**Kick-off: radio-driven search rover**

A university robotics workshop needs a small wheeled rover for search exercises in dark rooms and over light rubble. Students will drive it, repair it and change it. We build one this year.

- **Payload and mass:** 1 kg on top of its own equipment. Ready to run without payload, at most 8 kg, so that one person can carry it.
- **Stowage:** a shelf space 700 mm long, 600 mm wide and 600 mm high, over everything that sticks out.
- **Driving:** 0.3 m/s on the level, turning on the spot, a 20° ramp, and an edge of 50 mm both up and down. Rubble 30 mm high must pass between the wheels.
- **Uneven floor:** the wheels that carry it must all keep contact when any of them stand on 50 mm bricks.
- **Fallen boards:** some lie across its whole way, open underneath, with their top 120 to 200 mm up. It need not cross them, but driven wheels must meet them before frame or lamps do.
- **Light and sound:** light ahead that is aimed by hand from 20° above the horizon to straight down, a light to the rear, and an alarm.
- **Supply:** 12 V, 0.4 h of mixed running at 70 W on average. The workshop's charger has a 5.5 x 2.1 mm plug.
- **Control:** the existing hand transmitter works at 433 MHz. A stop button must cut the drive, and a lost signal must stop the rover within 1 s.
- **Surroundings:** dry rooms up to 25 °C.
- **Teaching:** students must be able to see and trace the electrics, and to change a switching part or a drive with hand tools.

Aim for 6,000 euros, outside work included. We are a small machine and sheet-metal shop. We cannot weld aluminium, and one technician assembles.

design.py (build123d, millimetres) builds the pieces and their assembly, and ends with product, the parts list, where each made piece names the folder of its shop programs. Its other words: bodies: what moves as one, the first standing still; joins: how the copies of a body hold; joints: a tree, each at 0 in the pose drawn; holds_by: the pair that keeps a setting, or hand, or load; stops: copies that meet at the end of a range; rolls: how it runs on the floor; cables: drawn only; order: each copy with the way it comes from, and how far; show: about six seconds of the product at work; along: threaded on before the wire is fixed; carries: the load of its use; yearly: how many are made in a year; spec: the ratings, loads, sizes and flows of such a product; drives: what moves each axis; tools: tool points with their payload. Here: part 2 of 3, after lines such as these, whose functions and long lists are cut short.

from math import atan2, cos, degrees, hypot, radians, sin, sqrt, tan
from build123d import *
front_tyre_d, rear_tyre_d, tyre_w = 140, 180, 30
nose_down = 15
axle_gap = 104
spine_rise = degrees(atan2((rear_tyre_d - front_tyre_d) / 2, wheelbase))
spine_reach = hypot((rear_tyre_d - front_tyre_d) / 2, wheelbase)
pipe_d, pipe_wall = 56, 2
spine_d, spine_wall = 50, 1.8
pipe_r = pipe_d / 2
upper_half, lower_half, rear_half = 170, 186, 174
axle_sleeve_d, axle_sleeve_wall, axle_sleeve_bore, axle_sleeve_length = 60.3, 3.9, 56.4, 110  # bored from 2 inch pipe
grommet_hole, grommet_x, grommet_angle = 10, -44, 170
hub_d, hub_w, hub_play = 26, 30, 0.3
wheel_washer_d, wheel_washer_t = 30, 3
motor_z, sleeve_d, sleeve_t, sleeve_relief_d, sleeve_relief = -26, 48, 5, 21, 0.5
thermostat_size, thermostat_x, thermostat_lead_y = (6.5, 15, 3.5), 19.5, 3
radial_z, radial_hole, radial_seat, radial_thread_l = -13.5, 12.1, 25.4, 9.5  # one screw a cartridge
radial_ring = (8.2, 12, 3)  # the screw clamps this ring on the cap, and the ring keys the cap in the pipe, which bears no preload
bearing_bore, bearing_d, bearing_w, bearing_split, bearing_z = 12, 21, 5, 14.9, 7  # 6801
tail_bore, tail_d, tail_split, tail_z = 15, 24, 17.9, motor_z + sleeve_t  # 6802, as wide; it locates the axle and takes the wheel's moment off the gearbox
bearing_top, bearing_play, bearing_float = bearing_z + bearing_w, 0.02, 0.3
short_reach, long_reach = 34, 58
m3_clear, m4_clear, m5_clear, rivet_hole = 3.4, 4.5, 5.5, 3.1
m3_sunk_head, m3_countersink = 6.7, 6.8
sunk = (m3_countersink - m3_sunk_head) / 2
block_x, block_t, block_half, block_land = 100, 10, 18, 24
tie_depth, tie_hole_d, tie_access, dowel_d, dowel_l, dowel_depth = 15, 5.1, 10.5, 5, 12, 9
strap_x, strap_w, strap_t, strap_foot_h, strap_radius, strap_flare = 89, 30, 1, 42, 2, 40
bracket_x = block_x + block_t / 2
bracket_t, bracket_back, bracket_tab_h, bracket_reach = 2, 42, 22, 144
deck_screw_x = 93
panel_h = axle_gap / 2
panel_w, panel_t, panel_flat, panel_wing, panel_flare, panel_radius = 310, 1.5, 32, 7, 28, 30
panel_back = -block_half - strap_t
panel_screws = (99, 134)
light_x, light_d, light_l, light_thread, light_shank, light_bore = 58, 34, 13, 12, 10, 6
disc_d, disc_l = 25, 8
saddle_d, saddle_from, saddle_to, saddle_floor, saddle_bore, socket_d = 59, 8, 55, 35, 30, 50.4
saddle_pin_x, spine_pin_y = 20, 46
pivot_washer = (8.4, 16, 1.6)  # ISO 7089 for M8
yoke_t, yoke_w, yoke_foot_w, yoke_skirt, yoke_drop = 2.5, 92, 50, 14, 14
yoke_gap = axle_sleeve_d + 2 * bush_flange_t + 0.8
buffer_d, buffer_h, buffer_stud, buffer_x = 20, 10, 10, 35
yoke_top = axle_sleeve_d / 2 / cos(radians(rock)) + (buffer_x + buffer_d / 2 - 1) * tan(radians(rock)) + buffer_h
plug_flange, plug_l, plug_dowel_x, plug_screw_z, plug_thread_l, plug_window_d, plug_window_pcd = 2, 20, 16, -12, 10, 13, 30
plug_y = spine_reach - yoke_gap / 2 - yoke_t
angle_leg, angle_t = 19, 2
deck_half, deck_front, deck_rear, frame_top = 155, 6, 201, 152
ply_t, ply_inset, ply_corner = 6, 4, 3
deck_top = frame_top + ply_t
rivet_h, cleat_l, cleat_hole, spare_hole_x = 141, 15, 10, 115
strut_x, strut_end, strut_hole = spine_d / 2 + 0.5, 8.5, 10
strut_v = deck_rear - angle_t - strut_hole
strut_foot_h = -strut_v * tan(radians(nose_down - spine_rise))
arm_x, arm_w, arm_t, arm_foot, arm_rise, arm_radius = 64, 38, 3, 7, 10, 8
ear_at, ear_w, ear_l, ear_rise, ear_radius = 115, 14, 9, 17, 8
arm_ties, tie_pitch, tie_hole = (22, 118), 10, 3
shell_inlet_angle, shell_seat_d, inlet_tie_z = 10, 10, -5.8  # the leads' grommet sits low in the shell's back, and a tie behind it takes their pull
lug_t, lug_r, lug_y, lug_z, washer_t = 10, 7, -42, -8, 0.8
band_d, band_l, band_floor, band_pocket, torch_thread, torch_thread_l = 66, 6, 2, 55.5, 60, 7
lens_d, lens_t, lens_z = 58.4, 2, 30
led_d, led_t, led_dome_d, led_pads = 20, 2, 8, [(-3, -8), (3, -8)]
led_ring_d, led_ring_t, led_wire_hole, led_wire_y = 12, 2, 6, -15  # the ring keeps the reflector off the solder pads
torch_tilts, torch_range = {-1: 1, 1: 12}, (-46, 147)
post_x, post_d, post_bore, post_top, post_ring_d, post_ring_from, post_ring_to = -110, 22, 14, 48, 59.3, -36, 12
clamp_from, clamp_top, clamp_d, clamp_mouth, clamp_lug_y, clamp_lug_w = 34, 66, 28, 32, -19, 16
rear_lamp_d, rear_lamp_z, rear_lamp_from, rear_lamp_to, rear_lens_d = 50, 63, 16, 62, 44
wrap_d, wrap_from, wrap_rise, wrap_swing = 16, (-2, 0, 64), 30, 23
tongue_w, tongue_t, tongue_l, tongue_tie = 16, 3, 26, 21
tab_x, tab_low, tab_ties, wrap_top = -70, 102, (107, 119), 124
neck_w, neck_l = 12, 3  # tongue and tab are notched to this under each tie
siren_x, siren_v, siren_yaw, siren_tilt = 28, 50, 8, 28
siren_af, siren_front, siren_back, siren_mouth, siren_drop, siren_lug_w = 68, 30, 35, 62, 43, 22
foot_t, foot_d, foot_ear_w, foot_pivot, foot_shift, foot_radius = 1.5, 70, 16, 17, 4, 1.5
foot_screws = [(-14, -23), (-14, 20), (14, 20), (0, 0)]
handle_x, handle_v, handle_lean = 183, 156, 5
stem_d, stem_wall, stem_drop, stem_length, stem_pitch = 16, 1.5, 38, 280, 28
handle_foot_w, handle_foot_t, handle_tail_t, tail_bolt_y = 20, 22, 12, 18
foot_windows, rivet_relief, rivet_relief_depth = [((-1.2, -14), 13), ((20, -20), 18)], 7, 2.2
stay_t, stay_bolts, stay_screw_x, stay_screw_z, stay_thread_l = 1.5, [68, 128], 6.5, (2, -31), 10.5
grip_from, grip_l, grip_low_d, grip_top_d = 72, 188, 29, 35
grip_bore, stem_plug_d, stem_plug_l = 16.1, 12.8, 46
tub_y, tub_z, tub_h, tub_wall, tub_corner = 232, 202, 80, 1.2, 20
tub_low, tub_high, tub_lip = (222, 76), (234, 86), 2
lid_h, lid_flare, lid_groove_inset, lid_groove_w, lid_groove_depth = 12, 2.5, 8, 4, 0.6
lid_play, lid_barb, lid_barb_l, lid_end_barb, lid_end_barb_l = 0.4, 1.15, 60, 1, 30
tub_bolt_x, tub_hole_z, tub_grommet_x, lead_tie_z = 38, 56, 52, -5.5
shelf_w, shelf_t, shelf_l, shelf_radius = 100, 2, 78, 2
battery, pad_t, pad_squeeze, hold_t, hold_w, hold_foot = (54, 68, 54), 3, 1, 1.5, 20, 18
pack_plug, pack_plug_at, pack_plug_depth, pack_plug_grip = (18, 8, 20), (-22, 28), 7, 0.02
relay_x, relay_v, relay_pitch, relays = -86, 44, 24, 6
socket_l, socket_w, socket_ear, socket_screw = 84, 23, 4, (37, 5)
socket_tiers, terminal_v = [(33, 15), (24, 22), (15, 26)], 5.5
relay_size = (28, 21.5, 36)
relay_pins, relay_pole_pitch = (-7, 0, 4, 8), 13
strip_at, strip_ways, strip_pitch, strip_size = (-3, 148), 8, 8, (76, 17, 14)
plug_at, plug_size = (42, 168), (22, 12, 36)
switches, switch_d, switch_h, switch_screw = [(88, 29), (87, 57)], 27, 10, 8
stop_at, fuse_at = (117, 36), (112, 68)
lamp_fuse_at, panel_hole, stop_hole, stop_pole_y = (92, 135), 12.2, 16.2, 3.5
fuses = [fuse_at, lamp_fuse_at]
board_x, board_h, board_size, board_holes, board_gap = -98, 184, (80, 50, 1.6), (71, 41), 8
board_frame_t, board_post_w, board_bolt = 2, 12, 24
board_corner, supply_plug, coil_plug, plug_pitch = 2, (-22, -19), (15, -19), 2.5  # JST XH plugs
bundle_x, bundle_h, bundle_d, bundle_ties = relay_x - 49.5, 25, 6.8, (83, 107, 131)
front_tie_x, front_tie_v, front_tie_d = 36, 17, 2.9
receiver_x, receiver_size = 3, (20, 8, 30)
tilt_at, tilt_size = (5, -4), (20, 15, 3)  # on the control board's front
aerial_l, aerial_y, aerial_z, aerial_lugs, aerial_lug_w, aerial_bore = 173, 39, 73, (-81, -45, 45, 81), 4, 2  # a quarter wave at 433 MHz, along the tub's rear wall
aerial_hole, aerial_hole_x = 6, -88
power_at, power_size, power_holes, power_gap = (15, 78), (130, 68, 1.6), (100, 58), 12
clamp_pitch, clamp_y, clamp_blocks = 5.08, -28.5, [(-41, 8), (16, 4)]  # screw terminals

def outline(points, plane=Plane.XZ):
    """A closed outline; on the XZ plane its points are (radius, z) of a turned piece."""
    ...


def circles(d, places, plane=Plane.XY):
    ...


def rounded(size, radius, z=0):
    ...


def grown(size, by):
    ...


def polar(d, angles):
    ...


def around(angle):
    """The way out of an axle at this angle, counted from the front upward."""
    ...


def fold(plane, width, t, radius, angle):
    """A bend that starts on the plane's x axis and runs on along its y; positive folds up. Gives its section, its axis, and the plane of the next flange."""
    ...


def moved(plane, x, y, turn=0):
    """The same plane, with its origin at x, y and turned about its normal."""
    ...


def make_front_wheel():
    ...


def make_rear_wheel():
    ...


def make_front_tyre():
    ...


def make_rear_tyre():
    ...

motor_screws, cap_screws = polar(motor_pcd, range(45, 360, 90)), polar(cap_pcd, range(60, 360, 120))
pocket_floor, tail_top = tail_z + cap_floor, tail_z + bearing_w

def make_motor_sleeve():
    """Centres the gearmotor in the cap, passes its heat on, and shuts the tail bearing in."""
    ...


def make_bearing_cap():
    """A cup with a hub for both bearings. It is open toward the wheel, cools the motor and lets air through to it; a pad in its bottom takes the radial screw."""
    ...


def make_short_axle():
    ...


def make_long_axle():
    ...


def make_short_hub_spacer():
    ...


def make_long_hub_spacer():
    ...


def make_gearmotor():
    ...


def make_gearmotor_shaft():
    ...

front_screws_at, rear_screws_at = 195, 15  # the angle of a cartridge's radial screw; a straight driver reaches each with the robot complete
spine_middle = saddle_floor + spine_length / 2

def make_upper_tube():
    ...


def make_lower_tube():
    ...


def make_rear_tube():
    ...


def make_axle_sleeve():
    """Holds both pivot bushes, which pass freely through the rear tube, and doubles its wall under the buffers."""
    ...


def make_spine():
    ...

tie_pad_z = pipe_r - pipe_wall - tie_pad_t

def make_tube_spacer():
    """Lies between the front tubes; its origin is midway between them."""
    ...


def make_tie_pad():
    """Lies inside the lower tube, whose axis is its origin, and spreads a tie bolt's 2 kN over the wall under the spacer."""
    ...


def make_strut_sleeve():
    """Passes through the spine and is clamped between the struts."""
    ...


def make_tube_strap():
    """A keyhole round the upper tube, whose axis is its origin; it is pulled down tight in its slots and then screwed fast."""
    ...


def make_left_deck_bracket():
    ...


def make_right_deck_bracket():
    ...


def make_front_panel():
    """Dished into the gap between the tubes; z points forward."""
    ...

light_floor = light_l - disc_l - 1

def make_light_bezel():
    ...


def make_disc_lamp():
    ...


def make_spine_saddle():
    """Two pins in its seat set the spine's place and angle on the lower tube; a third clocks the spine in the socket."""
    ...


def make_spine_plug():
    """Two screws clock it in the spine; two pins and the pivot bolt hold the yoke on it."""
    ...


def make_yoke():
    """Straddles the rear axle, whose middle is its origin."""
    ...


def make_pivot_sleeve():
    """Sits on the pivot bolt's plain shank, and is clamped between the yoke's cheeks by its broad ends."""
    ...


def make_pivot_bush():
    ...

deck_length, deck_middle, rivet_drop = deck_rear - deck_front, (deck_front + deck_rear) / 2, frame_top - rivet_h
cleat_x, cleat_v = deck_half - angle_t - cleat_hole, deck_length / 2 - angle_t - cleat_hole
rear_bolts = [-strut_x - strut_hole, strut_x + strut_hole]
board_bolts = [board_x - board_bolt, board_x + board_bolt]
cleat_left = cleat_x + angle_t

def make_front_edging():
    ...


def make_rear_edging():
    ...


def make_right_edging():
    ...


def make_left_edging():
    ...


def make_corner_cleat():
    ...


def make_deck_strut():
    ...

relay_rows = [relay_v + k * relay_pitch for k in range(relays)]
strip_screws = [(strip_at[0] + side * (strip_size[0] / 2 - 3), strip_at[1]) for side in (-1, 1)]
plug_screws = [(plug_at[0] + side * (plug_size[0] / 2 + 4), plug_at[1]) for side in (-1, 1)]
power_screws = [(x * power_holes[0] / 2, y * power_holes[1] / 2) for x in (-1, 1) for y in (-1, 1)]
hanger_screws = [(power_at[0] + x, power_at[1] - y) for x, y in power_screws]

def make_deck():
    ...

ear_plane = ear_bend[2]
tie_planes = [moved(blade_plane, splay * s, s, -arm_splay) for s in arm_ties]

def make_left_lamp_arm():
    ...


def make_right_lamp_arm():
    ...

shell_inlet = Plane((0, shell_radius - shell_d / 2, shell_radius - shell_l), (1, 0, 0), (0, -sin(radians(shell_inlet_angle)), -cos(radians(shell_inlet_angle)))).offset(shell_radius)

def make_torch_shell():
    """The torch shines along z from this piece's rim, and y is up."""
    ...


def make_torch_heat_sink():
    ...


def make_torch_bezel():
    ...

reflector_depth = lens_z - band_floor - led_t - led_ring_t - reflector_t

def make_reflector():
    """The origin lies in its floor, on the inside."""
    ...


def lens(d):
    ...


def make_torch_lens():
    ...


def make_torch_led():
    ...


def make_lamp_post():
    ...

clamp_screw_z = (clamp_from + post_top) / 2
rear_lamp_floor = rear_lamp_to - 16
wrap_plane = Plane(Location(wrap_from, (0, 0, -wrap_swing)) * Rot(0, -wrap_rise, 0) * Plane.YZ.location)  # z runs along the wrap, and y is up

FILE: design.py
def make_rear_lamp_housing():
    r, axis = rear_lamp_d / 2, Axis((0, 0, rear_lamp_z), (0, 1, 0))
    with BuildPart() as part:
        revolve(outline([(0, clamp_from), (clamp_d / 2, clamp_from), (clamp_d / 2, post_top + 2), (clamp_mouth / 2, clamp_top - 3), (clamp_mouth / 2, clamp_top), (0, clamp_top)]), Axis.Z)
        with BuildSketch(Plane.YZ):
            with BuildLine():
                Polyline((clamp_lug_y, clamp_from), (0, clamp_from), (0, clamp_top - 4), (-clamp_d / 2, clamp_top - 4), (clamp_lug_y - 5, clamp_screw_z + 4.5), close=True)
            make_face()
            with Locations((clamp_lug_y, clamp_screw_z)):
                Circle(clamp_screw_z - clamp_from)
        extrude(amount=clamp_lug_w / 2, both=True)
        extrude(outline([(0, clamp_from + 6), (clamp_d / 2, clamp_from + 6), (rear_lamp_floor, rear_lamp_z - r + 4), (rear_lamp_from + 4, clamp_top - 2), (0, clamp_top - 2)], Plane.YZ), 5, both=True)
        with BuildSketch(Plane(wrap_plane.from_local_coords((0, -wrap_d / 2, 0)), wrap_plane.x_dir, -wrap_plane.y_dir)) as tongue:
            Rectangle(tongue_w, tongue_l, align=(Align.CENTER, Align.MIN))
            fillet(tongue.vertices().group_by(Axis.Y)[-1], 2)
            with Locations((-neck_w, tongue_tie), (neck_w, tongue_tie)):
                Rectangle(neck_w, neck_l, mode=Mode.SUBTRACT)
        extrude(amount=tongue_t)
        with BuildSketch(Plane.XY.offset(rear_lamp_z)):
            with BuildLine():
                Polyline((0, rear_lamp_from), (0, rear_lamp_to), (r, rear_lamp_to), (r + 1, rear_lamp_to - 1), (r + 1, rear_lamp_to - 7), (r, rear_lamp_to - 8), (r, rear_lamp_from + r))
                RadiusArc((r, rear_lamp_from + r), (0, rear_lamp_from), r)
            make_face()
        revolve(axis=axis)
        seat = rear_lamp_to - lens_t
        room = [(0, rear_lamp_from + 4), (10, rear_lamp_from + 6), (20, rear_lamp_from + 18), (21, rear_lamp_floor - 2), (9, rear_lamp_floor - 2), (9, rear_lamp_floor), (disc_d / 2 + 0.15, rear_lamp_floor), (disc_d / 2 + 0.15, rear_lamp_floor + 4), (rear_lens_d / 2 - 2, seat), (rear_lens_d / 2 + 0.2, seat), (rear_lens_d / 2 + 0.2, rear_lamp_to), (0, rear_lamp_to)]
        revolve(outline(room, Plane.XY.offset(rear_lamp_z)), axis, mode=Mode.SUBTRACT)
        extrude(circles(6, [(rear_lamp_from + 14, rear_lamp_z - 4)], Plane.YZ), -rear_lamp_d, mode=Mode.SUBTRACT)
        revolve(outline([(0, clamp_from), (post_d / 2 + 0.8, clamp_from), (post_d / 2, clamp_from + 0.8), (post_d / 2, post_top), (post_bore / 2, post_top), (post_bore / 2, post_top + 4), (clamp_mouth / 2 - 3, clamp_top), (0, clamp_top)]), Axis.Z, mode=Mode.SUBTRACT)
        extrude(circles(wrap_d + 0.2, [(0, 0)], wrap_plane), tongue_l, mode=Mode.SUBTRACT)
        Box(1.5, rear_lamp_d, rear_lamp_z, align=(Align.CENTER, Align.MAX, Align.MIN), mode=Mode.SUBTRACT)
        extrude(circles(m4_clear, [(clamp_lug_y, clamp_screw_z)], Plane.YZ), clamp_lug_w, both=True, mode=Mode.SUBTRACT)
    return part.part


def make_rear_lens():
    return lens(rear_lens_d)


# ================= Siren =================
def make_siren_bracket():
    """Two ears are folded up out of a round plate."""
    root = siren_lug_w / 2 - foot_radius
    rise = foot_pivot - foot_t - foot_radius
    with BuildPart() as part:
        with BuildSketch():
            with Locations((0, -foot_shift)):
                Circle(foot_d / 2)
            with Locations((-root - foot_d / 2, 0), (root + foot_d / 2, 0)):
                Rectangle(foot_d, foot_ear_w, mode=Mode.SUBTRACT)
            with Locations((-root + 1 - foot_d / 2, 0), (root - 1 + foot_d / 2, 0)):
                with Locations((0, -foot_ear_w / 2 - 2), (0, foot_ear_w / 2 + 2)):
                    Rectangle(foot_d, 4, mode=Mode.SUBTRACT)
            with Locations(*foot_screws):
                Circle(m3_clear / 2, mode=Mode.SUBTRACT)
        extrude(amount=foot_t)
        for side in (-1, 1):
            section, axis, plane = fold(moved(Plane.XY, side * root, 0, -side * 90), foot_ear_w, foot_t, foot_radius, 90)
            revolve(section, axis, 90)
            with BuildSketch(plane):
                Rectangle(foot_ear_w, rise, align=(Align.CENTER, Align.MIN))
                with Locations((0, rise)):
                    Circle(foot_ear_w / 2)
                    Circle(m5_clear / 2, mode=Mode.SUBTRACT)
            extrude(amount=foot_t)
    return part.part


def make_siren():
    """Sounds along z; its pivot is the origin."""
    horn = Plane((0, siren_drop, 0))
    with BuildPart() as part:
        with BuildSketch(horn.offset(-siren_back)) as section:
            RegularPolygon(siren_af / 2, 6, major_radius=False)
            fillet(section.vertices(), 16)
        extrude(amount=siren_front + siren_back)
        chamfer(part.edges().group_by(Axis.Z)[0], 4)
        chamfer(part.edges().group_by(Axis.Z)[-1], 1)
        with BuildSketch(Plane.YZ):
            Circle(7)
            Rectangle(siren_drop - siren_af / 2 + 2, 14, align=(Align.MIN, Align.CENTER))
            Circle(m5_clear / 2, mode=Mode.SUBTRACT)
        extrude(amount=siren_lug_w / 2, both=True)
        throat = [(0, siren_front), (siren_mouth / 2, siren_front), (siren_mouth / 2 - 4, -10), (22, -10), (21, siren_front - 5), (19, siren_front - 5), (17, 4), (9, 4), (7.5, siren_front - 4), (6, siren_front - 2.5), (0, siren_front - 2)]
        revolve(outline(throat, Plane((0, siren_drop, 0), (1, 0, 0), (0, -1, 0))), Axis(horn.origin, (0, 0, 1)), mode=Mode.SUBTRACT)
        with BuildSketch(horn.offset(-10)):
            with PolarLocations(19.5, 4, 45):
                Rectangle(25, 2)
        extrude(amount=siren_front + 6)
    return part.part


# ================= Handle; z runs up the stem from the upper bolt =================
stem_bolts = (0, -stem_pitch)
handle_reach = handle_x - deck_half - angle_t


def make_handle_stem():
    with BuildPart() as part:
        with BuildSketch(Plane.XY.offset(-stem_drop)):
            Circle(stem_d / 2)
            Circle(stem_d / 2 - stem_wall, mode=Mode.SUBTRACT)
        extrude(amount=stem_length)
        extrude(circles(m5_clear, [(0, z) for z in stem_bolts], Plane.YZ), stem_d, both=True, mode=Mode.SUBTRACT)
    return part.part


handle_foot_top = rivet_drop - angle_t
stem_plane = Plane.XY.rotated((-handle_lean, 0, 0))
foot_bolts = [(z * sin(radians(handle_lean)), z * cos(radians(handle_lean))) for z in stem_bolts]


handle_tail = deck_rear - handle_v
stay_screws = [(stay_screw_x, z) for z in stay_screw_z]
foot_rivet = (deck_middle + cleat_v - handle_v, 0)
stem_plug_outside = [(stem_plug_d / 2 - 0.8, stem_plug_l), (stem_plug_d / 2, stem_plug_l - 0.8), (stem_plug_d / 2, 0), (stem_d / 2, 0), (stem_d / 2, -1), (stem_d / 2 - 1, -2)]


def make_handle_foot():
    """Bolted twice to the left edging; its tail reaches the deck's rear corner, where the stay takes the sideways moment."""
    w = handle_foot_w / 2
    with BuildPart() as part:
        extrude(outline([(0, -w), (handle_foot_t, -w), (handle_foot_t, w), (handle_tail_t, w), (handle_tail_t, handle_tail), (0, handle_tail)], Plane.XY.offset(-stem_drop)), handle_foot_top + stem_drop, dir=(0, 0, 1))
        extrude(circles(m5_clear, foot_bolts, Plane.YZ), handle_foot_t, mode=Mode.SUBTRACT)
        extrude(circles(m4_clear, [(tail_bolt_y, 0)], Plane.YZ), handle_foot_t, mode=Mode.SUBTRACT)
        for at, d in foot_windows:
            extrude(circles(d, [at], Plane.YZ), handle_foot_t, mode=Mode.SUBTRACT)
        extrude(circles(rivet_relief, [foot_rivet], Plane.YZ), rivet_relief_depth, mode=Mode.SUBTRACT)
        extrude(circles(5, stay_screws, Plane.XZ.offset(-handle_tail)), stay_thread_l + 2, mode=Mode.SUBTRACT)
        extrude(circles(stem_d, [(handle_reach, 0)], stem_plane), 2 * stem_drop, both=True, mode=Mode.SUBTRACT)
    return part.part


def make_handle_stay():
    """Ties the handle's foot to the rear edging; the origin lies straight behind the foot's."""
    bolts = [(x - deck_half - angle_t, 0) for x in stay_bolts]
    with BuildPart() as part:
        with BuildSketch() as plate:
            with BuildLine():
                Polyline((bolts[0][0] - 9, -8), (0, -stem_drop), (2 * stay_screw_x, -stem_drop), (2 * stay_screw_x, handle_foot_top), (bolts[0][0] - 9, handle_foot_top), close=True)
            make_face()
            fillet(plate.vertices(), 4)
            for d, places in ((m4_clear, bolts), (m5_clear, stay_screws), (rivet_relief, [(cleat_left - deck_half - angle_t, 0)])):
                with Locations(*places):
                    Circle(d / 2, mode=Mode.SUBTRACT)
        extrude(amount=stay_t)
    return part.part


def make_stem_plug():
    """Closes the stem and fills it where the bolts squeeze it."""
    with BuildPart() as part:
        revolve(outline([(0, stem_plug_l), *stem_plug_outside, (0, -2)]), Axis.Z)
        extrude(circles(m5_clear, [(0, stem_drop + z) for z in stem_bolts], Plane.YZ), stem_d, both=True, mode=Mode.SUBTRACT)
    return part.part


def make_grip():
    with BuildPart() as part:
        low, top, deep = grip_low_d / 2, grip_top_d / 2, stem_length - stem_drop - grip_from
        revolve(outline([(grip_bore / 2, 0), (low - 2, 0), (low, 3), (top - 1, grip_l - 22), (top, grip_l - 12), (top, grip_l - 3), (top - 3, grip_l), (0, grip_l), (0, deep), (grip_bore / 2, deep)]), Axis.Z)
        with BuildPart(mode=Mode.PRIVATE) as row:
            for z in range(12, grip_l - 24, 10):
                with Locations((low + (top - 1 - low) * z / (grip_l - 22), 0, z)):
                    Cylinder(0.9, 2, rotation=(0, 90, 0))
        with PolarLocations(0, 8):
            add(row.part, mode=Mode.SUBTRACT)
    return part.part


# ================= Tub and battery =================
lip_size = grown(tub_high, tub_lip)
tub_bolts = [(-tub_bolt_x, 0), (tub_bolt_x, 0)]
shelf_drop = (front_tyre_d / 2 + deck_rear * sin(radians(nose_down)) + rivet_h * cos(radians(nose_down)) - tub_z) / cos(radians(nose_down))
shelf_corner_y = deck_rear * cos(radians(nose_down)) - (rivet_h - shelf_drop) * sin(radians(nose_down))


def tub_face(z):
    """How far the tub's long wall stands from its middle at this height."""
    return (tub_low[1] + (tub_high[1] - tub_low[1]) * z / (tub_h - 5)) / 2


def make_tub():
    with BuildPart() as part:
        loft([rounded(tub_low, tub_corner - 5), rounded(tub_high, tub_corner, tub_h - 5), rounded(lip_size, tub_corner + tub_lip, tub_h - 2.5), rounded(lip_size, tub_corner + tub_lip, tub_h)], ruled=True)
        loft([rounded(grown(tub_low, -tub_wall), tub_corner - 5 - tub_wall, tub_wall), *[rounded(grown(tub_high, -tub_wall), tub_corner - tub_wall, z) for z in (tub_h - 5, tub_h)]], ruled=True, mode=Mode.SUBTRACT)
        for side in (-1, 1):
            rib = side * (battery[1] / 2 + 0.3)
            extrude(outline([(rib, 1), (rib, 16), (side * (tub_face(20) - 1), 20), (side * (tub_face(1) - 1), 1)], Plane.YZ), 15, both=True)
        wall, edge = tub_face(aerial_z) - tub_wall, aerial_y - aerial_bore - 0.5
        for x in aerial_lugs:
            section = Plane.YZ.offset(x)
            extrude(outline([(wall, aerial_z - 9), (wall + 0.6, aerial_z + 3), (edge, aerial_z + 3), (edge, aerial_z - 2)], section), aerial_lug_w / 2, both=True)
            extrude(circles(aerial_bore, [(aerial_y, aerial_z)], section), aerial_lug_w / 2, both=True, mode=Mode.SUBTRACT)
        extrude(circles(aerial_hole, [(aerial_hole_x, tub_hole_z)], Plane.XZ), tub_high[1], mode=Mode.SUBTRACT)
        extrude(circles(m4_clear, tub_bolts), tub_wall, mode=Mode.SUBTRACT)
        extrude(circles(grommet_hole, [(tub_grommet_x, tub_hole_z)], Plane.XZ), tub_high[1], mode=Mode.SUBTRACT)
        extrude(circles(8.3, [(tub_grommet_x, tub_hole_z)], Plane.XZ), -tub_high[1], mode=Mode.SUBTRACT)
    return part.part


def make_lid():
    """The origin lies on the tub's rim."""
    inside, corner, low = grown(lip_size, lid_play), tub_corner + tub_lip + lid_play, tub_wall - lid_h
    with BuildPart() as part:
        steps = ((tub_wall + lid_flare, low), (tub_wall + lid_flare, low + 1.5), (tub_wall, low + 1.5 + 1.2 * lid_flare), (tub_wall, 0), (0.2, tub_wall))
        loft([rounded(grown(inside, by), corner + by, z) for by, z in steps], ruled=True)
        loft([rounded(grown(inside, by), corner + by, z) for by, z in ((lid_flare, low), (0, low + 4), (0, 0))], ruled=True, mode=Mode.SUBTRACT)
        for plane, half, barb, length in ((Plane.YZ, inside[1] / 2, lid_barb, lid_barb_l), (Plane.XZ, inside[0] / 2, lid_end_barb, lid_end_barb_l)):
            for side in (-1, 1):
                wall = side * half
                extrude(outline([(wall + side, -2.2), (wall, -2.2), (wall - side * barb, -2.2 - barb), (wall, -6), (wall + side, -6)], plane), length / 2, both=True)
        for z, width, mode in ((0, lid_groove_w + 2 * tub_wall, Mode.ADD), (tub_wall, lid_groove_w, Mode.SUBTRACT)):
            with BuildSketch(Plane.XY.offset(z)):
                for by, how in ((width / 2 - lid_groove_inset, Mode.ADD), (-width / 2 - lid_groove_inset, Mode.SUBTRACT)):
                    RectangleRounded(*grown(inside, by), corner + by, mode=how)
                if mode == Mode.SUBTRACT:
                    with Locations((0, inside[1] / 2)):
                        Rectangle(width, 2 * lid_groove_inset)  # the groove drains at the rear
            extrude(amount=-lid_groove_depth, mode=mode)
    return part.part


def make_tub_shelf():
    """Hangs from the rear edging; the origin lies where its floor's upper face would meet the edging's rear face."""
    turn = 90 - nose_down
    start = shelf_t / cos(radians(nose_down)) + shelf_radius * tan(radians(turn / 2))
    floor = Plane.XY.offset(-shelf_t)
    with BuildPart() as part:
        with BuildSketch(floor) as plate:
            with Locations((0, start)):
                Rectangle(shelf_w, shelf_l, align=(Align.CENTER, Align.MIN))
            fillet(plate.vertices().group_by(Axis.Y)[-1], 8)
            with Locations((0, start + shelf_l / 2 + 3)):
                RectangleRounded(shelf_w - 50, shelf_l - 30, 8, mode=Mode.SUBTRACT)
            with Locations(*[(x, tub_y - shelf_corner_y) for x, _ in tub_bolts]):
                Circle(m4_clear / 2, mode=Mode.SUBTRACT)
        extrude(amount=shelf_t)
        section, axis, plane = fold(moved(floor, 0, start, 180), shelf_w, shelf_t, shelf_radius, turn)
        revolve(section, axis, turn)
        bolts = shelf_drop - plane.origin.dot(plane.y_dir)
        with BuildSketch(plane) as upstand:
            Rectangle(shelf_w, bolts + 9, align=(Align.CENTER, Align.MIN))
            fillet(upstand.vertices().group_by(Axis.Y)[-1], 5)
            with Locations((0, bolts / 2)):
                RectangleRounded(shelf_w - 50, bolts - 26, 8, mode=Mode.SUBTRACT)
            with Locations(*[(x, bolts) for x in rear_bolts]):
                Circle(m4_clear / 2, mode=Mode.SUBTRACT)
        extrude(amount=shelf_t)
    return part.part


hold_top = battery[2] + pad_t - pad_squeeze


def make_battery_strap():
    t, radius, half = hold_t, hold_t, battery[0] / 2 + 0.3 - hold_t
    top = Plane.XY.offset(hold_top)
    with BuildPart() as part:
        with BuildSketch(top):
            Rectangle(2 * half, hold_w)
        extrude(amount=t)
        for side in (-1, 1):
            plane = moved(top, side * half, 0, -side * 90)
            for angle, straight in ((-90, hold_top - 2 * radius - t), (90, hold_foot - 2 * radius - t)):
                section, axis, plane = fold(plane, hold_w, t, radius, angle)
                revolve(section, axis, 90)
                with BuildSketch(plane):
                    Rectangle(hold_w, straight, align=(Align.CENTER, Align.MIN))
                extrude(amount=t)
                plane = moved(plane, 0, straight)
        extrude(circles(m4_clear, tub_bolts), t, mode=Mode.SUBTRACT)
    return part.part


def block(size, radius):
    with BuildPart() as part:
        extrude(rounded(size[:2], radius), size[2])
    return part.part


pack_socket = Plane((battery[0] / 2 - pack_plug_depth, *pack_plug_at), (0, 0, 1), (1, 0, 0))


def keyed_plug(size):
    """One chamfered corner keys it."""
    with BuildPart() as part:
        with BuildSketch() as body:
            Rectangle(*size)
            chamfer(body.vertices().group_by(Axis.X)[-1].sort_by(Axis.Y)[-1], 3)
        extrude(amount=pack_plug[2])
    return part.part


def make_pack_plug():
    return keyed_plug(pack_plug[:2])


def make_battery():
    with BuildPart() as part:
        Box(*battery, align=(Align.CENTER, Align.CENTER, Align.MIN))
        fillet(part.edges().filter_by(Axis.Y), 8)
        add(pack_socket.location * keyed_plug(grown(pack_plug, -pack_plug_grip)), mode=Mode.SUBTRACT)
    return part.part


def make_battery_pad():
    return block((battery[0] - 16, hold_w, pad_t), 2)


# ================= Electrics =================
board_screws = [(x * board_holes[0] / 2, y * board_holes[1] / 2) for x in (-1, 1) for y in (-1, 1)]


def bare_board(size, screws):
    with BuildPart() as part:
        with BuildSketch():
            RectangleRounded(*size[:2], board_corner)
            with Locations(*screws):
                Circle(3.2 / 2, mode=Mode.SUBTRACT)
        extrude(amount=size[2])
    return part.part


def make_control_board():
    return bare_board(board_size, board_screws)


def make_power_board():
    return bare_board(power_size, power_screws)


clamp_x = [first + k * clamp_pitch for first, ways in clamp_blocks for k in range(ways)]


def make_board_frame():
    """The origin lies behind the board's middle; the tab below it holds the spiral wrap."""
    low, top, half = rivet_h - board_h - 8, board_holes[1] / 2 + 6, board_holes[0] / 2 + board_post_w / 2
    with BuildPart() as part:
        with BuildSketch() as plate:
            with Locations((0, low)):
                Rectangle(2 * half, top - low, align=(Align.CENTER, Align.MIN))
            with Locations((0, low + 18)):
                Rectangle(2 * (half - board_post_w), top - low, align=(Align.CENTER, Align.MIN), mode=Mode.SUBTRACT)
            with Locations((board_x - tab_x, low)):
                Rectangle(wrap_d + 2, low - tab_low + board_h, align=(Align.CENTER, Align.MAX))
            fillet(plate.vertices(), 2)
            with Locations(*[(board_x - tab_x + side * neck_w, h - board_h) for side in (-1, 1) for h in tab_ties]):
                Rectangle(neck_w, neck_l, mode=Mode.SUBTRACT)
            with Locations(*board_screws):
                Circle(m3_clear / 2, mode=Mode.SUBTRACT)
            with Locations(*[(x - board_x, rivet_h - board_h) for x in board_bolts]):
                Circle(m4_clear / 2, mode=Mode.SUBTRACT)
        extrude(amount=board_frame_t)
    return part.part


def make_receiver():
    with BuildPart() as part:
        extrude(rounded(receiver_size[:2], 1), receiver_size[2])
        with Locations((0, -receiver_size[1] / 2, receiver_size[2] / 2 + 3)):
            with GridLocations(9, 1, 2, 1):
                Box(5, 1.2, receiver_size[2] - 12, mode=Mode.SUBTRACT)
    return part.part


def make_thermostat():
    return block(thermostat_size, 1)


def make_tilt_sensor():
    return block(tilt_size, 1)


terminals = [(side * (reach - 4.5), y * terminal_v, top) for reach, top in socket_tiers[:2] for side in (-1, 1) for y in (-1, 1)]
pin_places = [(x, y * relay_pole_pitch / 2) for x in relay_pins for y in (-1, 1)]
socket_top = socket_tiers[-1][1]


def make_relay_socket():
    with BuildPart() as part:
        extrude(rounded((socket_l, socket_w), 1.5), socket_ear)
        for reach, top in socket_tiers:
            Box(2 * reach, socket_w, top, align=(Align.CENTER, Align.CENTER, Align.MIN))
        for reach, top in socket_tiers[:2]:
            with Locations(*[(0, y * (socket_w / 2 - 0.5), top) for y in (-1, 0, 1)]):
                Box(2 * reach, 1, 4, align=(Align.CENTER, Align.CENTER, Align.MIN))
        with Locations(*terminals):
            Hole(3 / 2, 7)
        with Locations(*[(x, y, socket_top) for x, y in pin_places]):
            Hole(1, 6)
        extrude(circles(m3_clear, [(side * socket_screw[0], side * socket_screw[1]) for side in (-1, 1)]), socket_ear, mode=Mode.SUBTRACT)
    return part.part


def make_relay_cover():
    with BuildPart() as part:
        extrude(rounded(relay_size[:2], 1.2), relay_size[2])
        extrude(rounded(grown(relay_size, -1), 0.3), relay_size[2] - 1, mode=Mode.SUBTRACT)
    return part.part


def make_relay():
    with BuildPart() as part:
        extrude(rounded(grown(relay_size, -1), 0.3), 4)
        extrude(circles(2, pin_places), -5)
        with Locations((4, 0, 4)):
            Cylinder(7, 22, align=(Align.CENTER, Align.CENTER, Align.MIN))
        extrude(outline([(-5, 4), (-3.5, 4), (-3.5, 26), (11, 26), (11, 28), (-5, 28)]), 7, both=True)
        with Locations((-9, 0, 4)):
            with GridLocations(3, 10, 2, 2):
                Box(0.8, 4, 26, align=(Align.CENTER, Align.CENTER, Align.MIN))
    return part.part


strip_x = [(k - (strip_ways - 1) / 2) * strip_pitch for k in range(strip_ways)]
strip_port_h = 5


def make_terminal_strip():
    with BuildPart() as part:
        extrude(rounded(strip_size[:2], 1), socket_ear)
        with Locations(*[(x, 0) for x in strip_x]):
            Box(strip_pitch - 1.5, strip_size[1], strip_size[2], align=(Align.CENTER, Align.CENTER, Align.MIN))
        with Locations(*[(x, y, strip_size[2]) for x in strip_x for y in (-4, 4)]):
            Hole(2, 4)
        for side in (-1, 1):
            extrude(circles(3.2, [(x, strip_port_h) for x in strip_x], Plane.XZ.offset(side * strip_size[1] / 2)), -side * 6, mode=Mode.SUBTRACT)
        extrude(circles(m3_clear, [(x - strip_at[0], 0) for x, _ in strip_screws]), socket_ear, mode=Mode.SUBTRACT)
    return part.part


def make_battery_plug():
    """Plug and socket as one body"""
    with BuildPart() as part:
        extrude(rounded((plug_size[0] + 16, plug_size[1]), 2), socket_ear)
        extrude(rounded(plug_size[:2], 1.5), plug_size[2])
        extrude(rounded(grown(plug_size, 0.8), 2, 12), 8)
        extrude(circles(m3_clear, [(x - plug_at[0], 0) for x, _ in plug_screws]), socket_ear, mode=Mode.SUBTRACT)
    return part.part


def make_switch():
    with BuildPart() as part:
        revolve(outline([(0, 0), (switch_d / 2, 0), (switch_d / 2, switch_h - 1.5), (switch_d / 2 - 1.5, switch_h), (10.6, switch_h), (10.6, switch_h - 2), (0, switch_h - 2)]), Axis.Z)
        extrude(circles(2.3, [(-switch_screw, 0), (switch_screw, 0)]), 7.6, mode=Mode.SUBTRACT)
    return part.part


def make_switch_button():
    with BuildPart() as part:
        Cylinder(10.5, 4, align=(Align.CENTER, Align.CENTER, Align.MIN))
        fillet(part.edges().sort_by(Axis.Z)[-1], 1.5)
    return part.part


def make_stop_button():
    """Body and cap as one"""
    with BuildPart() as part:
        revolve(outline([(0, 6), (7, 5.5), (10, 4.5), (11, 3), (11, 0), (8, 0), (8, -14), (7, -14), (7, -22), (0, -22)]), Axis.Z)
        with Locations(*[(x, y, -22) for x in (-3, 3) for y in (-stop_pole_y, stop_pole_y)]):
            Box(0.8, 4, 5, align=(Align.CENTER, Align.CENTER, Align.MAX))
    return part.part


def make_fuse_holder():
    with BuildPart() as part:
        revolve(outline([(0, 21), (6.5, 21), (7.5, 20), (8, 6), (9.5, 5), (9.5, 0), (6, 0), (6, -14), (5, -14), (5, -26), (0, -26)]), Axis.Z)
        with Locations((0, 0, 21)):
            Box(10, 1.5, 3, mode=Mode.SUBTRACT)
        extrude(circles(2, polar(16.4, range(0, 360, 30)), Plane.XY.offset(8)), 13, mode=Mode.SUBTRACT)
        with Locations((-3, 0, -26), (3, 0, -26)):
            Box(0.8, 4, 5, align=(Align.CENTER, Align.CENTER, Align.MAX))
    return part.part


def make_charge_socket():
    with BuildPart() as part:
        revolve(outline([(2.8, 2), (5, 2), (5, 0), (4, 0), (4, -8), (3.25, -8), (3.25, -13), (0, -13), (0, -7), (2.8, -7)]), Axis.Z)
    return part.part


def make_grommet(hole, wall):
    with BuildPart() as part:
        r = hole / 2
        revolve(outline([(r - 1.5, 1.5), (r + 1, 1.5), (r + 1.5, 0), (r, 0), (r, -wall), (r + 1, -wall), (r, -wall - 1.5), (r - 1.5, -wall - 1.5)]), Axis.Z)
    return part.part


def make_arm_tie():
    with BuildPart() as part:
        with BuildSketch(Plane.XZ):
            with Locations((0, arm_t / 2 - 1.2)):
                RectangleRounded(tie_pitch + 0.9, arm_t + 4.2, 1.2)
                RectangleRounded(tie_pitch - 0.9, arm_t + 2.4, 0.3, mode=Mode.SUBTRACT)
        extrude(amount=1, both=True)
        with Locations((tie_pitch / 2, 0, arm_t)):
            Box(4, 4, 3, align=(Align.CENTER, Align.CENTER, Align.MIN))
    return part.part

def make_harness_tie(d):
    with BuildPart() as part:
        revolve(outline([(d / 2, -1.25), (d / 2 + 1, -1.25), (d / 2 + 1, 1.25), (d / 2, 1.25)]), Axis.Z)
        with Locations((d / 2 + 2.2, 0)):
            Box(4, 4.5, 4.5)
        with Locations((d / 2 + 2.2, 0)):
            Box(1.6, 4.5, 2.6, mode=Mode.SUBTRACT)
    return part.part


def make_wrap_tie(t):
    """Goes round the spiral wrap and the notched strip of this thickness that it lies on."""
    with BuildPart() as part:
        for by, mode in ((1, Mode.ADD), (0, Mode.SUBTRACT)):
            with BuildSketch():
                Circle(wrap_d / 2 + by)
                with Locations((0, -(wrap_d + t) / 2)):
                    Rectangle(*grown((neck_w, t), by))
                make_hull()
            extrude(amount=1.25, both=True, mode=mode)
        with Locations((0, wrap_d / 2 + 2.2)):
            Box(4.5, 4, 4.5)
            Box(4.5, 1.6, 2.6, mode=Mode.SUBTRACT)
    return part.part


def make_buffer():
    with BuildPart() as part:
        revolve(outline([(0, buffer_stud), (5 / 2, buffer_stud), (5 / 2, 0), (buffer_d / 2, 0), (buffer_d / 2, 1 - buffer_h), (buffer_d / 2 - 1, -buffer_h), (0, -buffer_h)]), Axis.Z)
    return part.part


# ================= Standard parts =================
heads = {"cap": {3: (5.5, 3), 8: (13, 8)}, "button": {4: (7.6, 2.2), 5: (9.5, 2.75), 8: (14, 4.4)}, "pan": {2.9: (5.5, 2.4), 3: (5.6, 2.4)}, "hex": {5: (8, 3.5), 8: (13, 5.3)}}
nuts = {"plain": {4: (7, 3.2), 5: (8, 4.7)}, "lock": {4: (7, 3.2, 5), 5: (8, 4.7, 6.2), 8: (13, 6.8, 9.2)}, "thin": {8: (11, 2), 12: (15, 3), 16: (19, 3)}}
flange_nut_h = 4.5


def make_screw(kind, d, length):
    across, high = heads[kind][d]
    r, tip = across / 2, (0.3, 0.8 * d) if d == 2.9 else (0.39 * d, 0.12 * d)
    crown = {"cap": [(r, high - 0.3), (r - 0.3, high)], "button": [(r, 0.15 * high), (0.85 * r, 0.55 * high), (0.42 * r, high)], "pan": [(r, 0.45 * high), (0.85 * r, 0.8 * high), (0.58 * r, high)], "hex": [(r, high)]}[kind]
    with BuildPart() as part:
        revolve(outline([(0, -length), (tip[0], -length), (d / 2, tip[1] - length), (d / 2, 0), (r, 0), *crown, (0, high)]), Axis.Z)
        if kind == "hex":
            with BuildSketch():
                RegularPolygon(r, 6, major_radius=False)
            extrude(amount=high - 0.1 * d)
        else:
            with BuildSketch(Plane.XY.offset(high)):
                if kind == "pan":
                    Rectangle(d, 0.7)
                    Rectangle(0.7, d)
                else:
                    RegularPolygon(0.41 * d if kind == "cap" else 0.31 * d, 6, major_radius=False)
            extrude(amount=-0.55 * high, mode=Mode.SUBTRACT)
    return part.part


def make_countersunk_screw(length):
    with BuildPart() as part:
        revolve(outline([(0, -length), (1.2, -length), (3 / 2, 0.3 - length), (3 / 2, (3 - m3_sunk_head) / 2), (m3_sunk_head / 2, 0), (0, 0)]), Axis.Z)
        with BuildSketch():
            RegularPolygon(1, 6, major_radius=False)
        extrude(amount=-1.3, mode=Mode.SUBTRACT)
    return part.part


def make_flange_nut():
    with BuildPart() as part:
        revolve(outline([(0, 0), (4, 0), (4, 0.6), (2.6, 1.1), (2.6, 3), (2.2, flange_nut_h), (0, flange_nut_h)]), Axis.Z)
        with BuildSketch():
            RegularPolygon(5.5 / 2, 6, major_radius=False)
        extrude(amount=3)
        Hole(3 / 2)
    return part.part


def make_nut(kind, d):
    across, high, *collar = nuts[kind][d]
    with BuildPart() as part:
        with BuildSketch():
            RegularPolygon(across / 2, 6, major_radius=False)
        extrude(amount=high)
        for top in collar:
            with Locations((0, 0, high)):
                Cone(0.47 * across, 0.4 * across, top - high, align=(Align.CENTER, Align.CENTER, Align.MIN))
        Hole(d / 2)
    return part.part


def make_ring(bore, d, t):
    with BuildPart() as part:
        Cylinder(d / 2, t, align=(Align.CENTER, Align.CENTER, Align.MIN))
        Hole(bore / 2)
    return part.part


def make_dowel():
    with BuildPart() as part:
        Cylinder(dowel_d / 2, dowel_l, align=(Align.CENTER, Align.CENTER, Align.MIN))
        chamfer(part.edges().filter_by(GeomType.CIRCLE), 0.5)
    return part.part


def make_rivet(grip):
    with BuildPart() as part:
        head = [(1.5, 0), (2.62, 0), (2.1, 1), (1.1, 1.6), (0, 1.8)]
        revolve(outline(head[::-1] + [(r, -grip - z) for r, z in head]), Axis.Z)
    return part.part


# ================= Where everything stands =================
X, Y, Z = Vector(1, 0, 0), Vector(0, 1, 0), Vector(0, 0, 1)
SIDES = (-1, 1)  # right, left


def facing(origin, z, x=None):
    return Location(Plane(origin, x_dir=x, z_dir=z))


def point(place, *at):
    return (place * Pos(*at)).position


def way(place, *toward):
    return point(place, *toward) - place.position


BODY = Location((0, 0, front_tyre_d / 2), (nose_down, 0, 0))
UPPER = BODY * Pos(0, 0, axle_gap)
DECK = BODY * Pos(0, 0, deck_top)
SPINE = Location((0, 0, front_tyre_d / 2), (spine_rise, 0, 0))
REAR = SPINE * Pos(0, spine_reach, 0)
POST = REAR * Pos(post_x, 0, 0)
PANEL = BODY * facing((0, panel_back, panel_h), -Y, X)
TUB = Pos(0, tub_y, tub_z)
PACK_PLUG = TUB * Pos(0, 0, tub_wall) * pack_socket.location
BOARD = BODY * facing((board_x, deck_rear - board_gap - board_size[2], board_h), Y, -X)
POWER = BODY * facing((*power_at, frame_top - power_gap), -Z, X)
HANDLE_FOOT = BODY * Pos(deck_half + angle_t, handle_v, rivet_h)
HANDLE = HANDLE_FOOT * Location((handle_reach, 0, 0), (-handle_lean, 0, 0))
SIREN_FOOT = DECK * Location((siren_x, siren_v, 0), (0, 0, -siren_yaw))
SIREN = SIREN_FOOT * Location((0, 0, foot_pivot), (90 - siren_tilt, 0, 0))
ARMS = [BODY * Pos(side * arm_x, deck_front, rivet_h) for side in SIDES]
ear_eye = ear_plane.from_local_coords((-ear_rise, ear_l, 0))
PIVOTS = [arm * facing((side * ear_eye.X, ear_eye.Y, ear_eye.Z), side * X) for arm, side in zip(ARMS, SIDES)]
TORCHES = [arm * Location((side * (ear_eye.X + lug_t / 2), ear_eye.Y, ear_eye.Z), (90 + torch_tilts[side], 0, 0)) * Pos(0, -lug_y, -lug_z) for arm, side in zip(ARMS, SIDES)]
TORCH_BOLTS = [pivot * Pos(0, 0, lug_t + washer_t) for pivot in PIVOTS]
INLETS = [torch * shell_inlet.location for torch in TORCHES]
LIGHTS = [PANEL * Pos(side * light_x, 0, panel_t) for side in SIDES]
RELAYS = [DECK * Pos(relay_x, v, 0) for v in relay_rows]
ARM_TIES = [arm * facing((side * p.origin.X, p.origin.Y, p.origin.Z), p.z_dir, (side * p.x_dir.X, p.x_dir.Y, p.x_dir.Z)) for arm, side in zip(ARMS, SIDES) for p in tie_planes]

# The six wheels, right before left: name, axle, half length of the tube, wheel's reach, radial screw, angle of the axle's flat
axles = [("upper", UPPER, upper_half, short_reach, front_screws_at, 14), ("lower", BODY, lower_half, long_reach, front_screws_at, 10), ("rear", REAR, rear_half, long_reach, rear_screws_at - spine_rise, 18)]
wheel_names = [f"{name} {hand} wheel" for name, *_ in axles for hand in ("right", "left")]
CASES = [facing(place.position + side * half * X, side * X, around(screws)) for _, place, half, _, screws, _ in axles for side in SIDES]
ROTORS = [facing(place.position + side * half * X, side * X, around(flat)) for _, place, half, _, _, flat in axles for side in SIDES]
reaches = [reach for _, _, _, reach, _, _ in axles for _ in SIDES]
WHEELS = [rotor * Pos(0, 0, reach) for rotor, reach in zip(ROTORS, reaches)]
TYRES = [facing(w.position, way(w, 0, 0, 1), Z) for w in WHEELS]
THERMOSTATS = [case * facing((thermostat_x, 0, motor_z), -Z, X) for case in CASES]
RADIALS = [case * facing((radial_seat + radial_ring[2], 0, radial_z), X) for case in CASES]
GROMMETS = [place * facing(grommet_x * X + pipe_r * around(grommet_angle), around(grommet_angle)) for place in (UPPER, BODY)] + [POST * Pos(0, 0, pipe_r)]
WRAP_FOOT = POST * wrap_plane.location
WRAP_TAB = BODY * facing((tab_x, deck_rear - wrap_d / 2, 0), Z, -X)
tub_draft = (tub_high[1] - tub_low[1]) / 2 / (tub_h - 5)
TUB_GROMMET, JACK = [TUB * facing((tub_grommet_x, side * tub_face(tub_hole_z), tub_hole_z), (0, side, -tub_draft)) for side in SIDES]
AERIAL_GROMMET = Pos(aerial_hole_x - tub_grommet_x, 0, 0) * TUB_GROMMET
inner_front, inner_rear, inner_right = deck_front + angle_t, deck_rear - angle_t, angle_t - deck_half
CLEATS = [BODY * facing((x, v, rivet_h), z, Z) for x, v, z in ((inner_right, inner_front, Y), (inner_right, inner_rear, X), (deck_half, inner_front, -X), (deck_half, inner_rear, -Y))]
CLEAT_RIVETS = [cleat * place for cleat in CLEATS for place in (facing((0, cleat_hole, -angle_t), -Z), facing((0, -angle_t, cleat_hole), -Y))]
STRUTS = [BODY * facing((side * strut_x, inner_rear, (rivet_h + strut_foot_h) / 2), z, Z) for side, z in zip(SIDES, (-Y, X))]
STRUT_BOLT = BODY * facing((-strut_x - angle_t - bracket_t, strut_v, strut_foot_h), -X)
REAR_BOLTS = [BODY * facing((x, deck_rear + t, rivet_h), Y) for xs, t in ((rear_bolts, shelf_t), (board_bolts, board_frame_t)) for x in xs]
DECK_BOLTS = [BODY * facing((side * deck_screw_x, deck_front, rivet_h), -Y) for side in SIDES]
PANEL_SCREWS = [PANEL * Pos(side * x, 0, panel_t) for x in panel_screws for side in SIDES]
TUB_BOLTS = [TUB * Pos(x, y, tub_wall + hold_t) for x, y in tub_bolts]
HANDLE_BOLTS = [HANDLE * facing((stem_d / 2, 0, z), X) for z in stem_bolts]
TAIL_BOLT = HANDLE_FOOT * facing((handle_tail_t, tail_bolt_y, 0), X)
STAY_BOLTS = [BODY * facing((x, deck_rear + stay_t, rivet_h), Y) for x in stay_bolts]
CLAMP_SCREW = POST * facing((-clamp_lug_w / 2, clamp_lug_y, clamp_screw_z), -X)
SIREN_BOLT = SIREN_FOOT * facing((-siren_lug_w / 2 - foot_t, 0, foot_pivot), -X)
BUFFER_STUDS = [REAR * Pos(side * buffer_x, 0, yoke_top) for side in SIDES]
PLUG_SCREWS = [SPINE * facing((0, plug_y + plug_screw_z, side * spine_d / 2), side * Z) for side in SIDES]
FRONT_TIE = DECK * facing((front_tie_x, front_tie_v, front_tie_d / 2 + 1 + foot_t), X, -Y)
PIVOT_WASHER = REAR * facing((0, yoke_gap / 2 + yoke_t, 0), Y)


def behind(screw, grip):
    """Where the nut of this screw sits."""
    return screw * Location((0, 0, -grip), (180, 0, 0))


if __name__ == "__main__":
    gearmotor, gearmotor_shaft, motor_sleeve, bearing_cap = make_gearmotor(), make_gearmotor_shaft(), make_motor_sleeve(), make_bearing_cap()
    outer_ring, inner_ring = make_ring(bearing_split + 0.2, bearing_d, bearing_w), make_ring(bearing_bore, bearing_split, bearing_w)
    tail_outer_ring, tail_inner_ring = make_ring(tail_split + 0.2, tail_d, bearing_w), make_ring(tail_bore, tail_split, bearing_w)
    short_axle, long_axle, short_hub_spacer, long_hub_spacer = make_short_axle(), make_long_axle(), make_short_hub_spacer(), make_long_hub_spacer()
    front_wheel, rear_wheel, front_tyre, rear_tyre = make_front_wheel(), make_rear_wheel(), make_front_tyre(), make_rear_tyre()
    wheel_washer, wheel_nut = make_ring(8.4, wheel_washer_d, wheel_washer_t), make_nut("lock", 8)
    tube_spacer, tube_strap, tie_pad, pivot_bush, buffer, dowel = make_tube_spacer(), make_tube_strap(), make_tie_pad(), make_pivot_bush(), make_buffer(), make_dowel()
    cleat, strut, light_bezel, disc_lamp, tube_grommet, arm_tie = make_corner_cleat(), make_deck_strut(), make_light_bezel(), make_disc_lamp(), make_grommet(grommet_hole, pipe_wall + 0.8), make_arm_tie()
    torch_shell, heat_sink, torch_bezel, reflector, torch_lens, torch_led = make_torch_shell(), make_torch_heat_sink(), make_torch_bezel(), make_reflector(), make_torch_lens(), make_torch_led()
    relay_socket, relay, relay_cover, switch, switch_button = make_relay_socket(), make_relay(), make_relay_cover(), make_switch(), make_switch_button()
    cap_m3x8, pan_m3x6, pan_m3x5, pan_m3x14, pan_m3x16 = make_screw("cap", 3, 8), *[make_screw("pan", 3, n) for n in (6, 5, 14, 16)]
    sunk_m3x10, sunk_m3x14, flange_nut, tapping_9, tapping_13 = make_countersunk_screw(10), make_countersunk_screw(14), make_flange_nut(), *[make_screw("pan", 2.9, n) for n in (9.5, 13)]
    m4x10, m4x12, m4x20, m5x10, m5x20, m5x45 = [make_screw("button", d, n) for d, n in ((4, 10), (4, 12), (4, 20), (5, 10), (5, 20), (5, 45))]
    button_m8, hex_m8, lock_m4, lock_m5, panel_nut = make_screw("button", 8, 10), make_screw("hex", 8, 10), make_nut("lock", 4), make_nut("lock", 5), make_nut("thin", 12)
    cleat_rivet, arm_rivet_set, standoff = make_rivet(2 * angle_t), make_rivet(angle_t + arm_t), make_ring(3, 5.5, board_gap)
    hanger, led_ring, harness_tie, torch_washer = make_ring(3, 5.5, power_gap), make_ring(led_dome_d + 0.2, led_ring_d, led_ring_t), make_harness_tie(bundle_d), make_ring(4.3, 9, washer_t)
    key_ring, torch_grommet, thermostat, lead_tie = make_ring(*radial_ring), make_grommet(led_wire_hole, band_floor), make_thermostat(), make_harness_tie(front_tie_d)
    wrap_tie = make_wrap_tie(board_frame_t)
    assembly = Compound(children=[
        BODY * make_lower_tube(),  # Lower tube-1
        UPPER * make_upper_tube(),  # Upper tube-1
        *[BODY * Location((side * block_x, 0, panel_h), (0, 0, 90 - side * 90)) * tube_spacer for side in SIDES],  # Tube spacer
        *[UPPER * Location((side * strap_x, 0, 0), (0, 0, 90 - side * 90)) * tube_strap for side in SIDES],  # Tube strap
        UPPER * Pos(-bracket_x, 0, 0) * make_right_deck_bracket(),  # Right deck bracket-1
        UPPER * Pos(bracket_x, 0, 0) * make_left_deck_bracket(),  # Left deck bracket-1
        PANEL * make_front_panel(),  # Front panel-1
        *[place * light_bezel for place in LIGHTS],  # Light bezel
        *[place * Pos(0, 0, light_floor) * disc_lamp for place in LIGHTS],  # Disc lamp
        POST * facing((0, rear_lamp_floor, rear_lamp_z), Y) * disc_lamp,  # Disc lamp-3
        SPINE * facing((0, 0, 0), Y, X) * make_spine_saddle(),  # Spine saddle-1
        SPINE * Location((0, spine_middle, 0), (0, 0, 90)) * make_spine(),  # Spine-1
        SPINE * facing((0, plug_y, 0), Y, -X) * make_spine_plug(),  # Spine plug-1
        REAR * make_yoke(),  # Yoke-1
        *[place * buffer for place in BUFFER_STUDS],  # Buffer
        REAR * facing((0, -yoke_gap / 2, 0), Y) * make_pivot_sleeve(),  # Pivot sleeve-1
        *[REAR * facing((0, side * axle_sleeve_d / 2, 0), side * Y) * pivot_bush for side in SIDES],  # Pivot bush
        REAR * make_rear_tube(),  # Rear tube-1
        REAR * make_axle_sleeve(),  # Axle sleeve-1
        POST * make_lamp_post(),  # Lamp post-1
        POST * make_rear_lamp_housing(),  # Rear lamp housing-1
        POST * facing((0, rear_lamp_to - lens_t, rear_lamp_z), Y) * make_rear_lens(),  # Rear lens-1
        *[place * Pos(0, 0, motor_z) * gearmotor for place in CASES[:4]],  # Front gearmotor
        *[place * Pos(0, 0, motor_z) * gearmotor for place in CASES[4:]],  # Rear gearmotor
        *[place * Pos(0, 0, motor_z) * gearmotor_shaft for place in ROTORS[:4]],  # Front gearmotor shaft
        *[place * Pos(0, 0, motor_z) * gearmotor_shaft for place in ROTORS[4:]],  # Rear gearmotor shaft
        *[place * motor_sleeve for place in CASES],  # Motor sleeve
        *[place * thermostat for place in THERMOSTATS],  # Thermostat
        *[place * bearing_cap for place in CASES],  # Bearing cap
        *[place * Pos(0, 0, bearing_z) * outer_ring for place in CASES],  # Bearing outer ring
        *[place * Pos(0, 0, bearing_z) * inner_ring for place in ROTORS],  # Bearing inner ring
        *[place * Pos(0, 0, tail_z) * tail_outer_ring for place in CASES],  # Tail bearing outer ring
        *[place * Pos(0, 0, tail_z) * tail_inner_ring for place in ROTORS],  # Tail bearing inner ring
        *[place * short_axle for place in ROTORS[:2]],  # Short axle
        *[place * long_axle for place in ROTORS[2:]],  # Long axle
        *[place * Pos(0, 0, bearing_top) * short_hub_spacer for place in ROTORS[:2]],  # Short hub spacer
        *[place * Pos(0, 0, bearing_top) * long_hub_spacer for place in ROTORS[2:]],  # Long hub spacer
        *[place * front_wheel for place in WHEELS[:4]],  # Front wheel
        *[place * rear_wheel for place in WHEELS[4:]],  # Rear wheel
        *[place * front_tyre for place in TYRES[:4]],  # Front tyre
        *[place * rear_tyre for place in TYRES[4:]],  # Rear tyre
        *[place * Pos(0, 0, hub_w / 2) * wheel_washer for place in WHEELS],  # Wheel washer
        *[place * Pos(0, 0, hub_w / 2 + wheel_washer_t) * wheel_nut for place in WHEELS],  # Wheel nut
        *[place * Pos(x, y, tail_z - sunk) * sunk_m3x10 for place in CASES for x, y in motor_screws],  # Motor screw
        *[place * Pos(x, y, pocket_floor) * cap_m3x8 for place in CASES for x, y in cap_screws],  # Cap screw
        *[behind(place, 0) * key_ring for place in RADIALS],  # Key ring
        *[place * button_m8 for place in RADIALS[:4]],  # Sleeve screw
        *[place * hex_m8 for place in RADIALS[4:]],  # Sleeve bolt
        BODY * facing((0, deck_front, frame_top), -Z, -X) * make_front_edging(),  # Front edging-1
        BODY * facing((0, deck_rear, frame_top), -Z, X) * make_rear_edging(),  # Rear edging-1
        BODY * facing((-deck_half, deck_middle, frame_top), -Z, Y) * make_right_edging(),  # Right edging-1
        BODY * facing((deck_half, deck_middle, frame_top), -Z, Y) * make_left_edging(),  # Left edging-1
        *[place * cleat for place in CLEATS],  # Corner cleat
        *[place * strut for place in STRUTS],  # Deck strut
        BODY * Pos(0, 0, frame_top) * make_deck(),  # Deck-1
        ARMS[0] * make_right_lamp_arm(),  # Right lamp arm-1
        ARMS[1] * make_left_lamp_arm(),  # Left lamp arm-1
        *[place * torch_shell for place in TORCHES],  # Torch shell
        *[place * heat_sink for place in TORCHES],  # Torch heat sink
        *[place * torch_bezel for place in TORCHES],  # Torch bezel
        *[place * torch_grommet for place in [torch * Pos(0, led_wire_y, band_floor) for torch in TORCHES] + INLETS],  # Torch grommet
        *[place * Pos(0, 0, band_floor) * torch_led for place in TORCHES],  # Torch LED
        *[place * Pos(0, 0, band_floor + led_t) * led_ring for place in TORCHES],  # LED ring
        *[place * Pos(0, 0, lens_z - reflector_depth) * reflector for place in TORCHES],  # Reflector
        *[place * Pos(0, 0, lens_z) * torch_lens for place in TORCHES],  # Torch lens
        SIREN_FOOT * make_siren_bracket(),  # Siren bracket-1
        SIREN * make_siren(),  # Siren-1
        HANDLE_FOOT * make_handle_foot(),  # Handle foot-1
        HANDLE_FOOT * facing((0, handle_tail + stay_t, 0), -Y, X) * make_handle_stay(),  # Handle stay-1
        HANDLE * make_handle_stem(),  # Handle stem-1
        HANDLE * Pos(0, 0, grip_from) * make_grip(),  # Grip-1
        HANDLE * Pos(0, 0, -stem_drop) * make_stem_plug(),  # Stem plug-1
        Pos(0, shelf_corner_y, tub_z) * make_tub_shelf(),  # Tub shelf-1
        TUB * make_tub(),  # Tub-1
        TUB * Pos(0, 0, tub_h) * make_lid(),  # Lid-1
        TUB * Pos(0, 0, tub_wall) * make_battery(),  # Battery-1
        PACK_PLUG * make_pack_plug(),  # Pack plug-1
        TUB * Pos(0, 0, tub_wall + battery[2]) * make_battery_pad(),  # Battery pad-1
        TUB * Pos(0, 0, tub_wall) * make_battery_strap(),  # Battery strap-1
        JACK * make_charge_socket(),  # Charge socket-1
        behind(JACK, tub_wall) * make_nut("thin", 8),  # Socket nut-1
        TUB_GROMMET * make_grommet(grommet_hole, tub_wall),  # Tub grommet-1
        AERIAL_GROMMET * make_grommet(aerial_hole, tub_wall),  # Aerial grommet-1
        *[place * tube_grommet for place in GROMMETS],  # Tube grommet
        *[place * relay_socket for place in RELAYS],  # Relay socket
        *[place * Pos(0, 0, socket_top) * relay for place in RELAYS],  # Relay
        *[place * Pos(0, 0, socket_top) * relay_cover for place in RELAYS],  # Relay cover
        *[place * Pos(*at) * pan_m3x6 for place in RELAYS for at in terminals],  # Terminal screw
        DECK * Pos(*strip_at, 0) * make_terminal_strip(),  # Terminal strip-1
        DECK * Pos(*plug_at, 0) * make_battery_plug(),  # Battery plug-1
        *[DECK * Pos(*at, 0) * switch for at in switches],  # Switch
        *[DECK * Pos(*at, switch_h - 2) * switch_button for at in switches],  # Switch button
        DECK * Pos(*stop_at, 0) * make_stop_button(),  # Stop button-1
        behind(DECK * Pos(*stop_at, 0), ply_t) * make_nut("thin", 16),  # Stop nut-1
        DECK * Pos(*fuse_at, 0) * make_fuse_holder(),  # Fuse holder-1
        DECK * Pos(*lamp_fuse_at, 0) * make_fuse_holder(),  # Lamp fuse holder-1
        *[behind(place, grip) * panel_nut for place, grip in [(light, panel_t) for light in LIGHTS] + [(DECK * Pos(*at, 0), ply_t) for at in fuses]],  # Panel nut
        BOARD * make_control_board(),  # Control board-1
        BOARD * Pos(0, 0, board_size[2] + board_gap) * make_board_frame(),  # Board frame-1
        *[BOARD * Pos(x, y, board_size[2]) * standoff for x, y in board_screws],  # Standoff
        *[BOARD * facing((x, y, z), side * Z) * pan_m3x5 for side, z in ((-1, 0), (1, board_size[2] + board_gap + board_frame_t)) for x, y in board_screws],  # Board screw
        BOARD * facing((-receiver_x, board_size[1] / 2 - 8, -receiver_size[1] / 2), Y, -X) * make_receiver(),  # Receiver-1
        BOARD * Pos(*tilt_at, -tilt_size[2]) * make_tilt_sensor(),  # Tilt sensor-1
        POWER * make_power_board(),  # Power board-1
        *[POWER * Pos(x, y, -power_gap) * hanger for x, y in power_screws],  # Long standoff
        *[POWER * Pos(x, y, power_size[2]) * pan_m3x6 for x, y in power_screws],  # Power board screw
        *[DECK * Pos(x, v, -sunk) * sunk_m3x10 for x, v in hanger_screws],  # Standoff screw
        *[place * arm_tie for place in ARM_TIES],  # Arm tie
        *[DECK * facing((bundle_x, v, bundle_h), Y, Z - X) * harness_tie for v in bundle_ties],  # Harness tie
        TUB_GROMMET * Pos(0, 0, lead_tie_z) * harness_tie,  # Harness tie-4
        WRAP_FOOT * Pos(0, 0, tongue_tie) * make_wrap_tie(tongue_t),  # Neck tie-1
        *[WRAP_TAB * Pos(0, 0, h) * wrap_tie for h in tab_ties],  # Wrap tie
        *[place * lead_tie for place in [FRONT_TIE] + [inlet * Location((0, 0, inlet_tie_z), (0, 0, -90)) for inlet in INLETS]],  # Lead tie
        *[BODY * Pos(side * block_x, 0, axle_gap - pipe_r - dowel_depth) * dowel for side in SIDES],  # Dowel
        *[SPINE * facing((side * plug_dowel_x, plug_y - dowel_depth, 0), Y) * dowel for side in SIDES],  # Yoke pin
        *[SPINE * facing((side * saddle_pin_x, saddle_floor - dowel_l, 0), Y) * dowel for side in SIDES],  # Saddle pin
        SPINE * Pos(0, spine_pin_y, saddle_d / 2 - dowel_l) * dowel,  # Saddle pin-3
        *[place * m4x10 for place in PLUG_SCREWS],  # Plug screw
        *[BODY * Pos(side * block_x, 0, 0) * tie_pad for side in SIDES],  # Tie pad
        *[BODY * facing((side * block_x, 0, tie_pad_z), -Z) * m5x20 for side in SIDES],  # Tie bolt
        *[place * Pos(0, 0, yoke_t) * lock_m5 for place in BUFFER_STUDS],  # Buffer nut
        PIVOT_WASHER * make_ring(*pivot_washer),  # Pivot washer-1
        PIVOT_WASHER * Pos(0, 0, pivot_washer[2]) * make_screw("cap", 8, 90),  # Pivot bolt-1
        behind(STRUT_BOLT, bracket_t + angle_t) * make_strut_sleeve(),  # Strut sleeve-1
        STRUT_BOLT * make_screw("hex", 5, 70),  # Strut bolt-1
        *[place * m5x45 for place in HANDLE_BOLTS],  # Handle bolt
        SIREN_BOLT * make_screw("button", 5, 35),  # Siren bolt-1
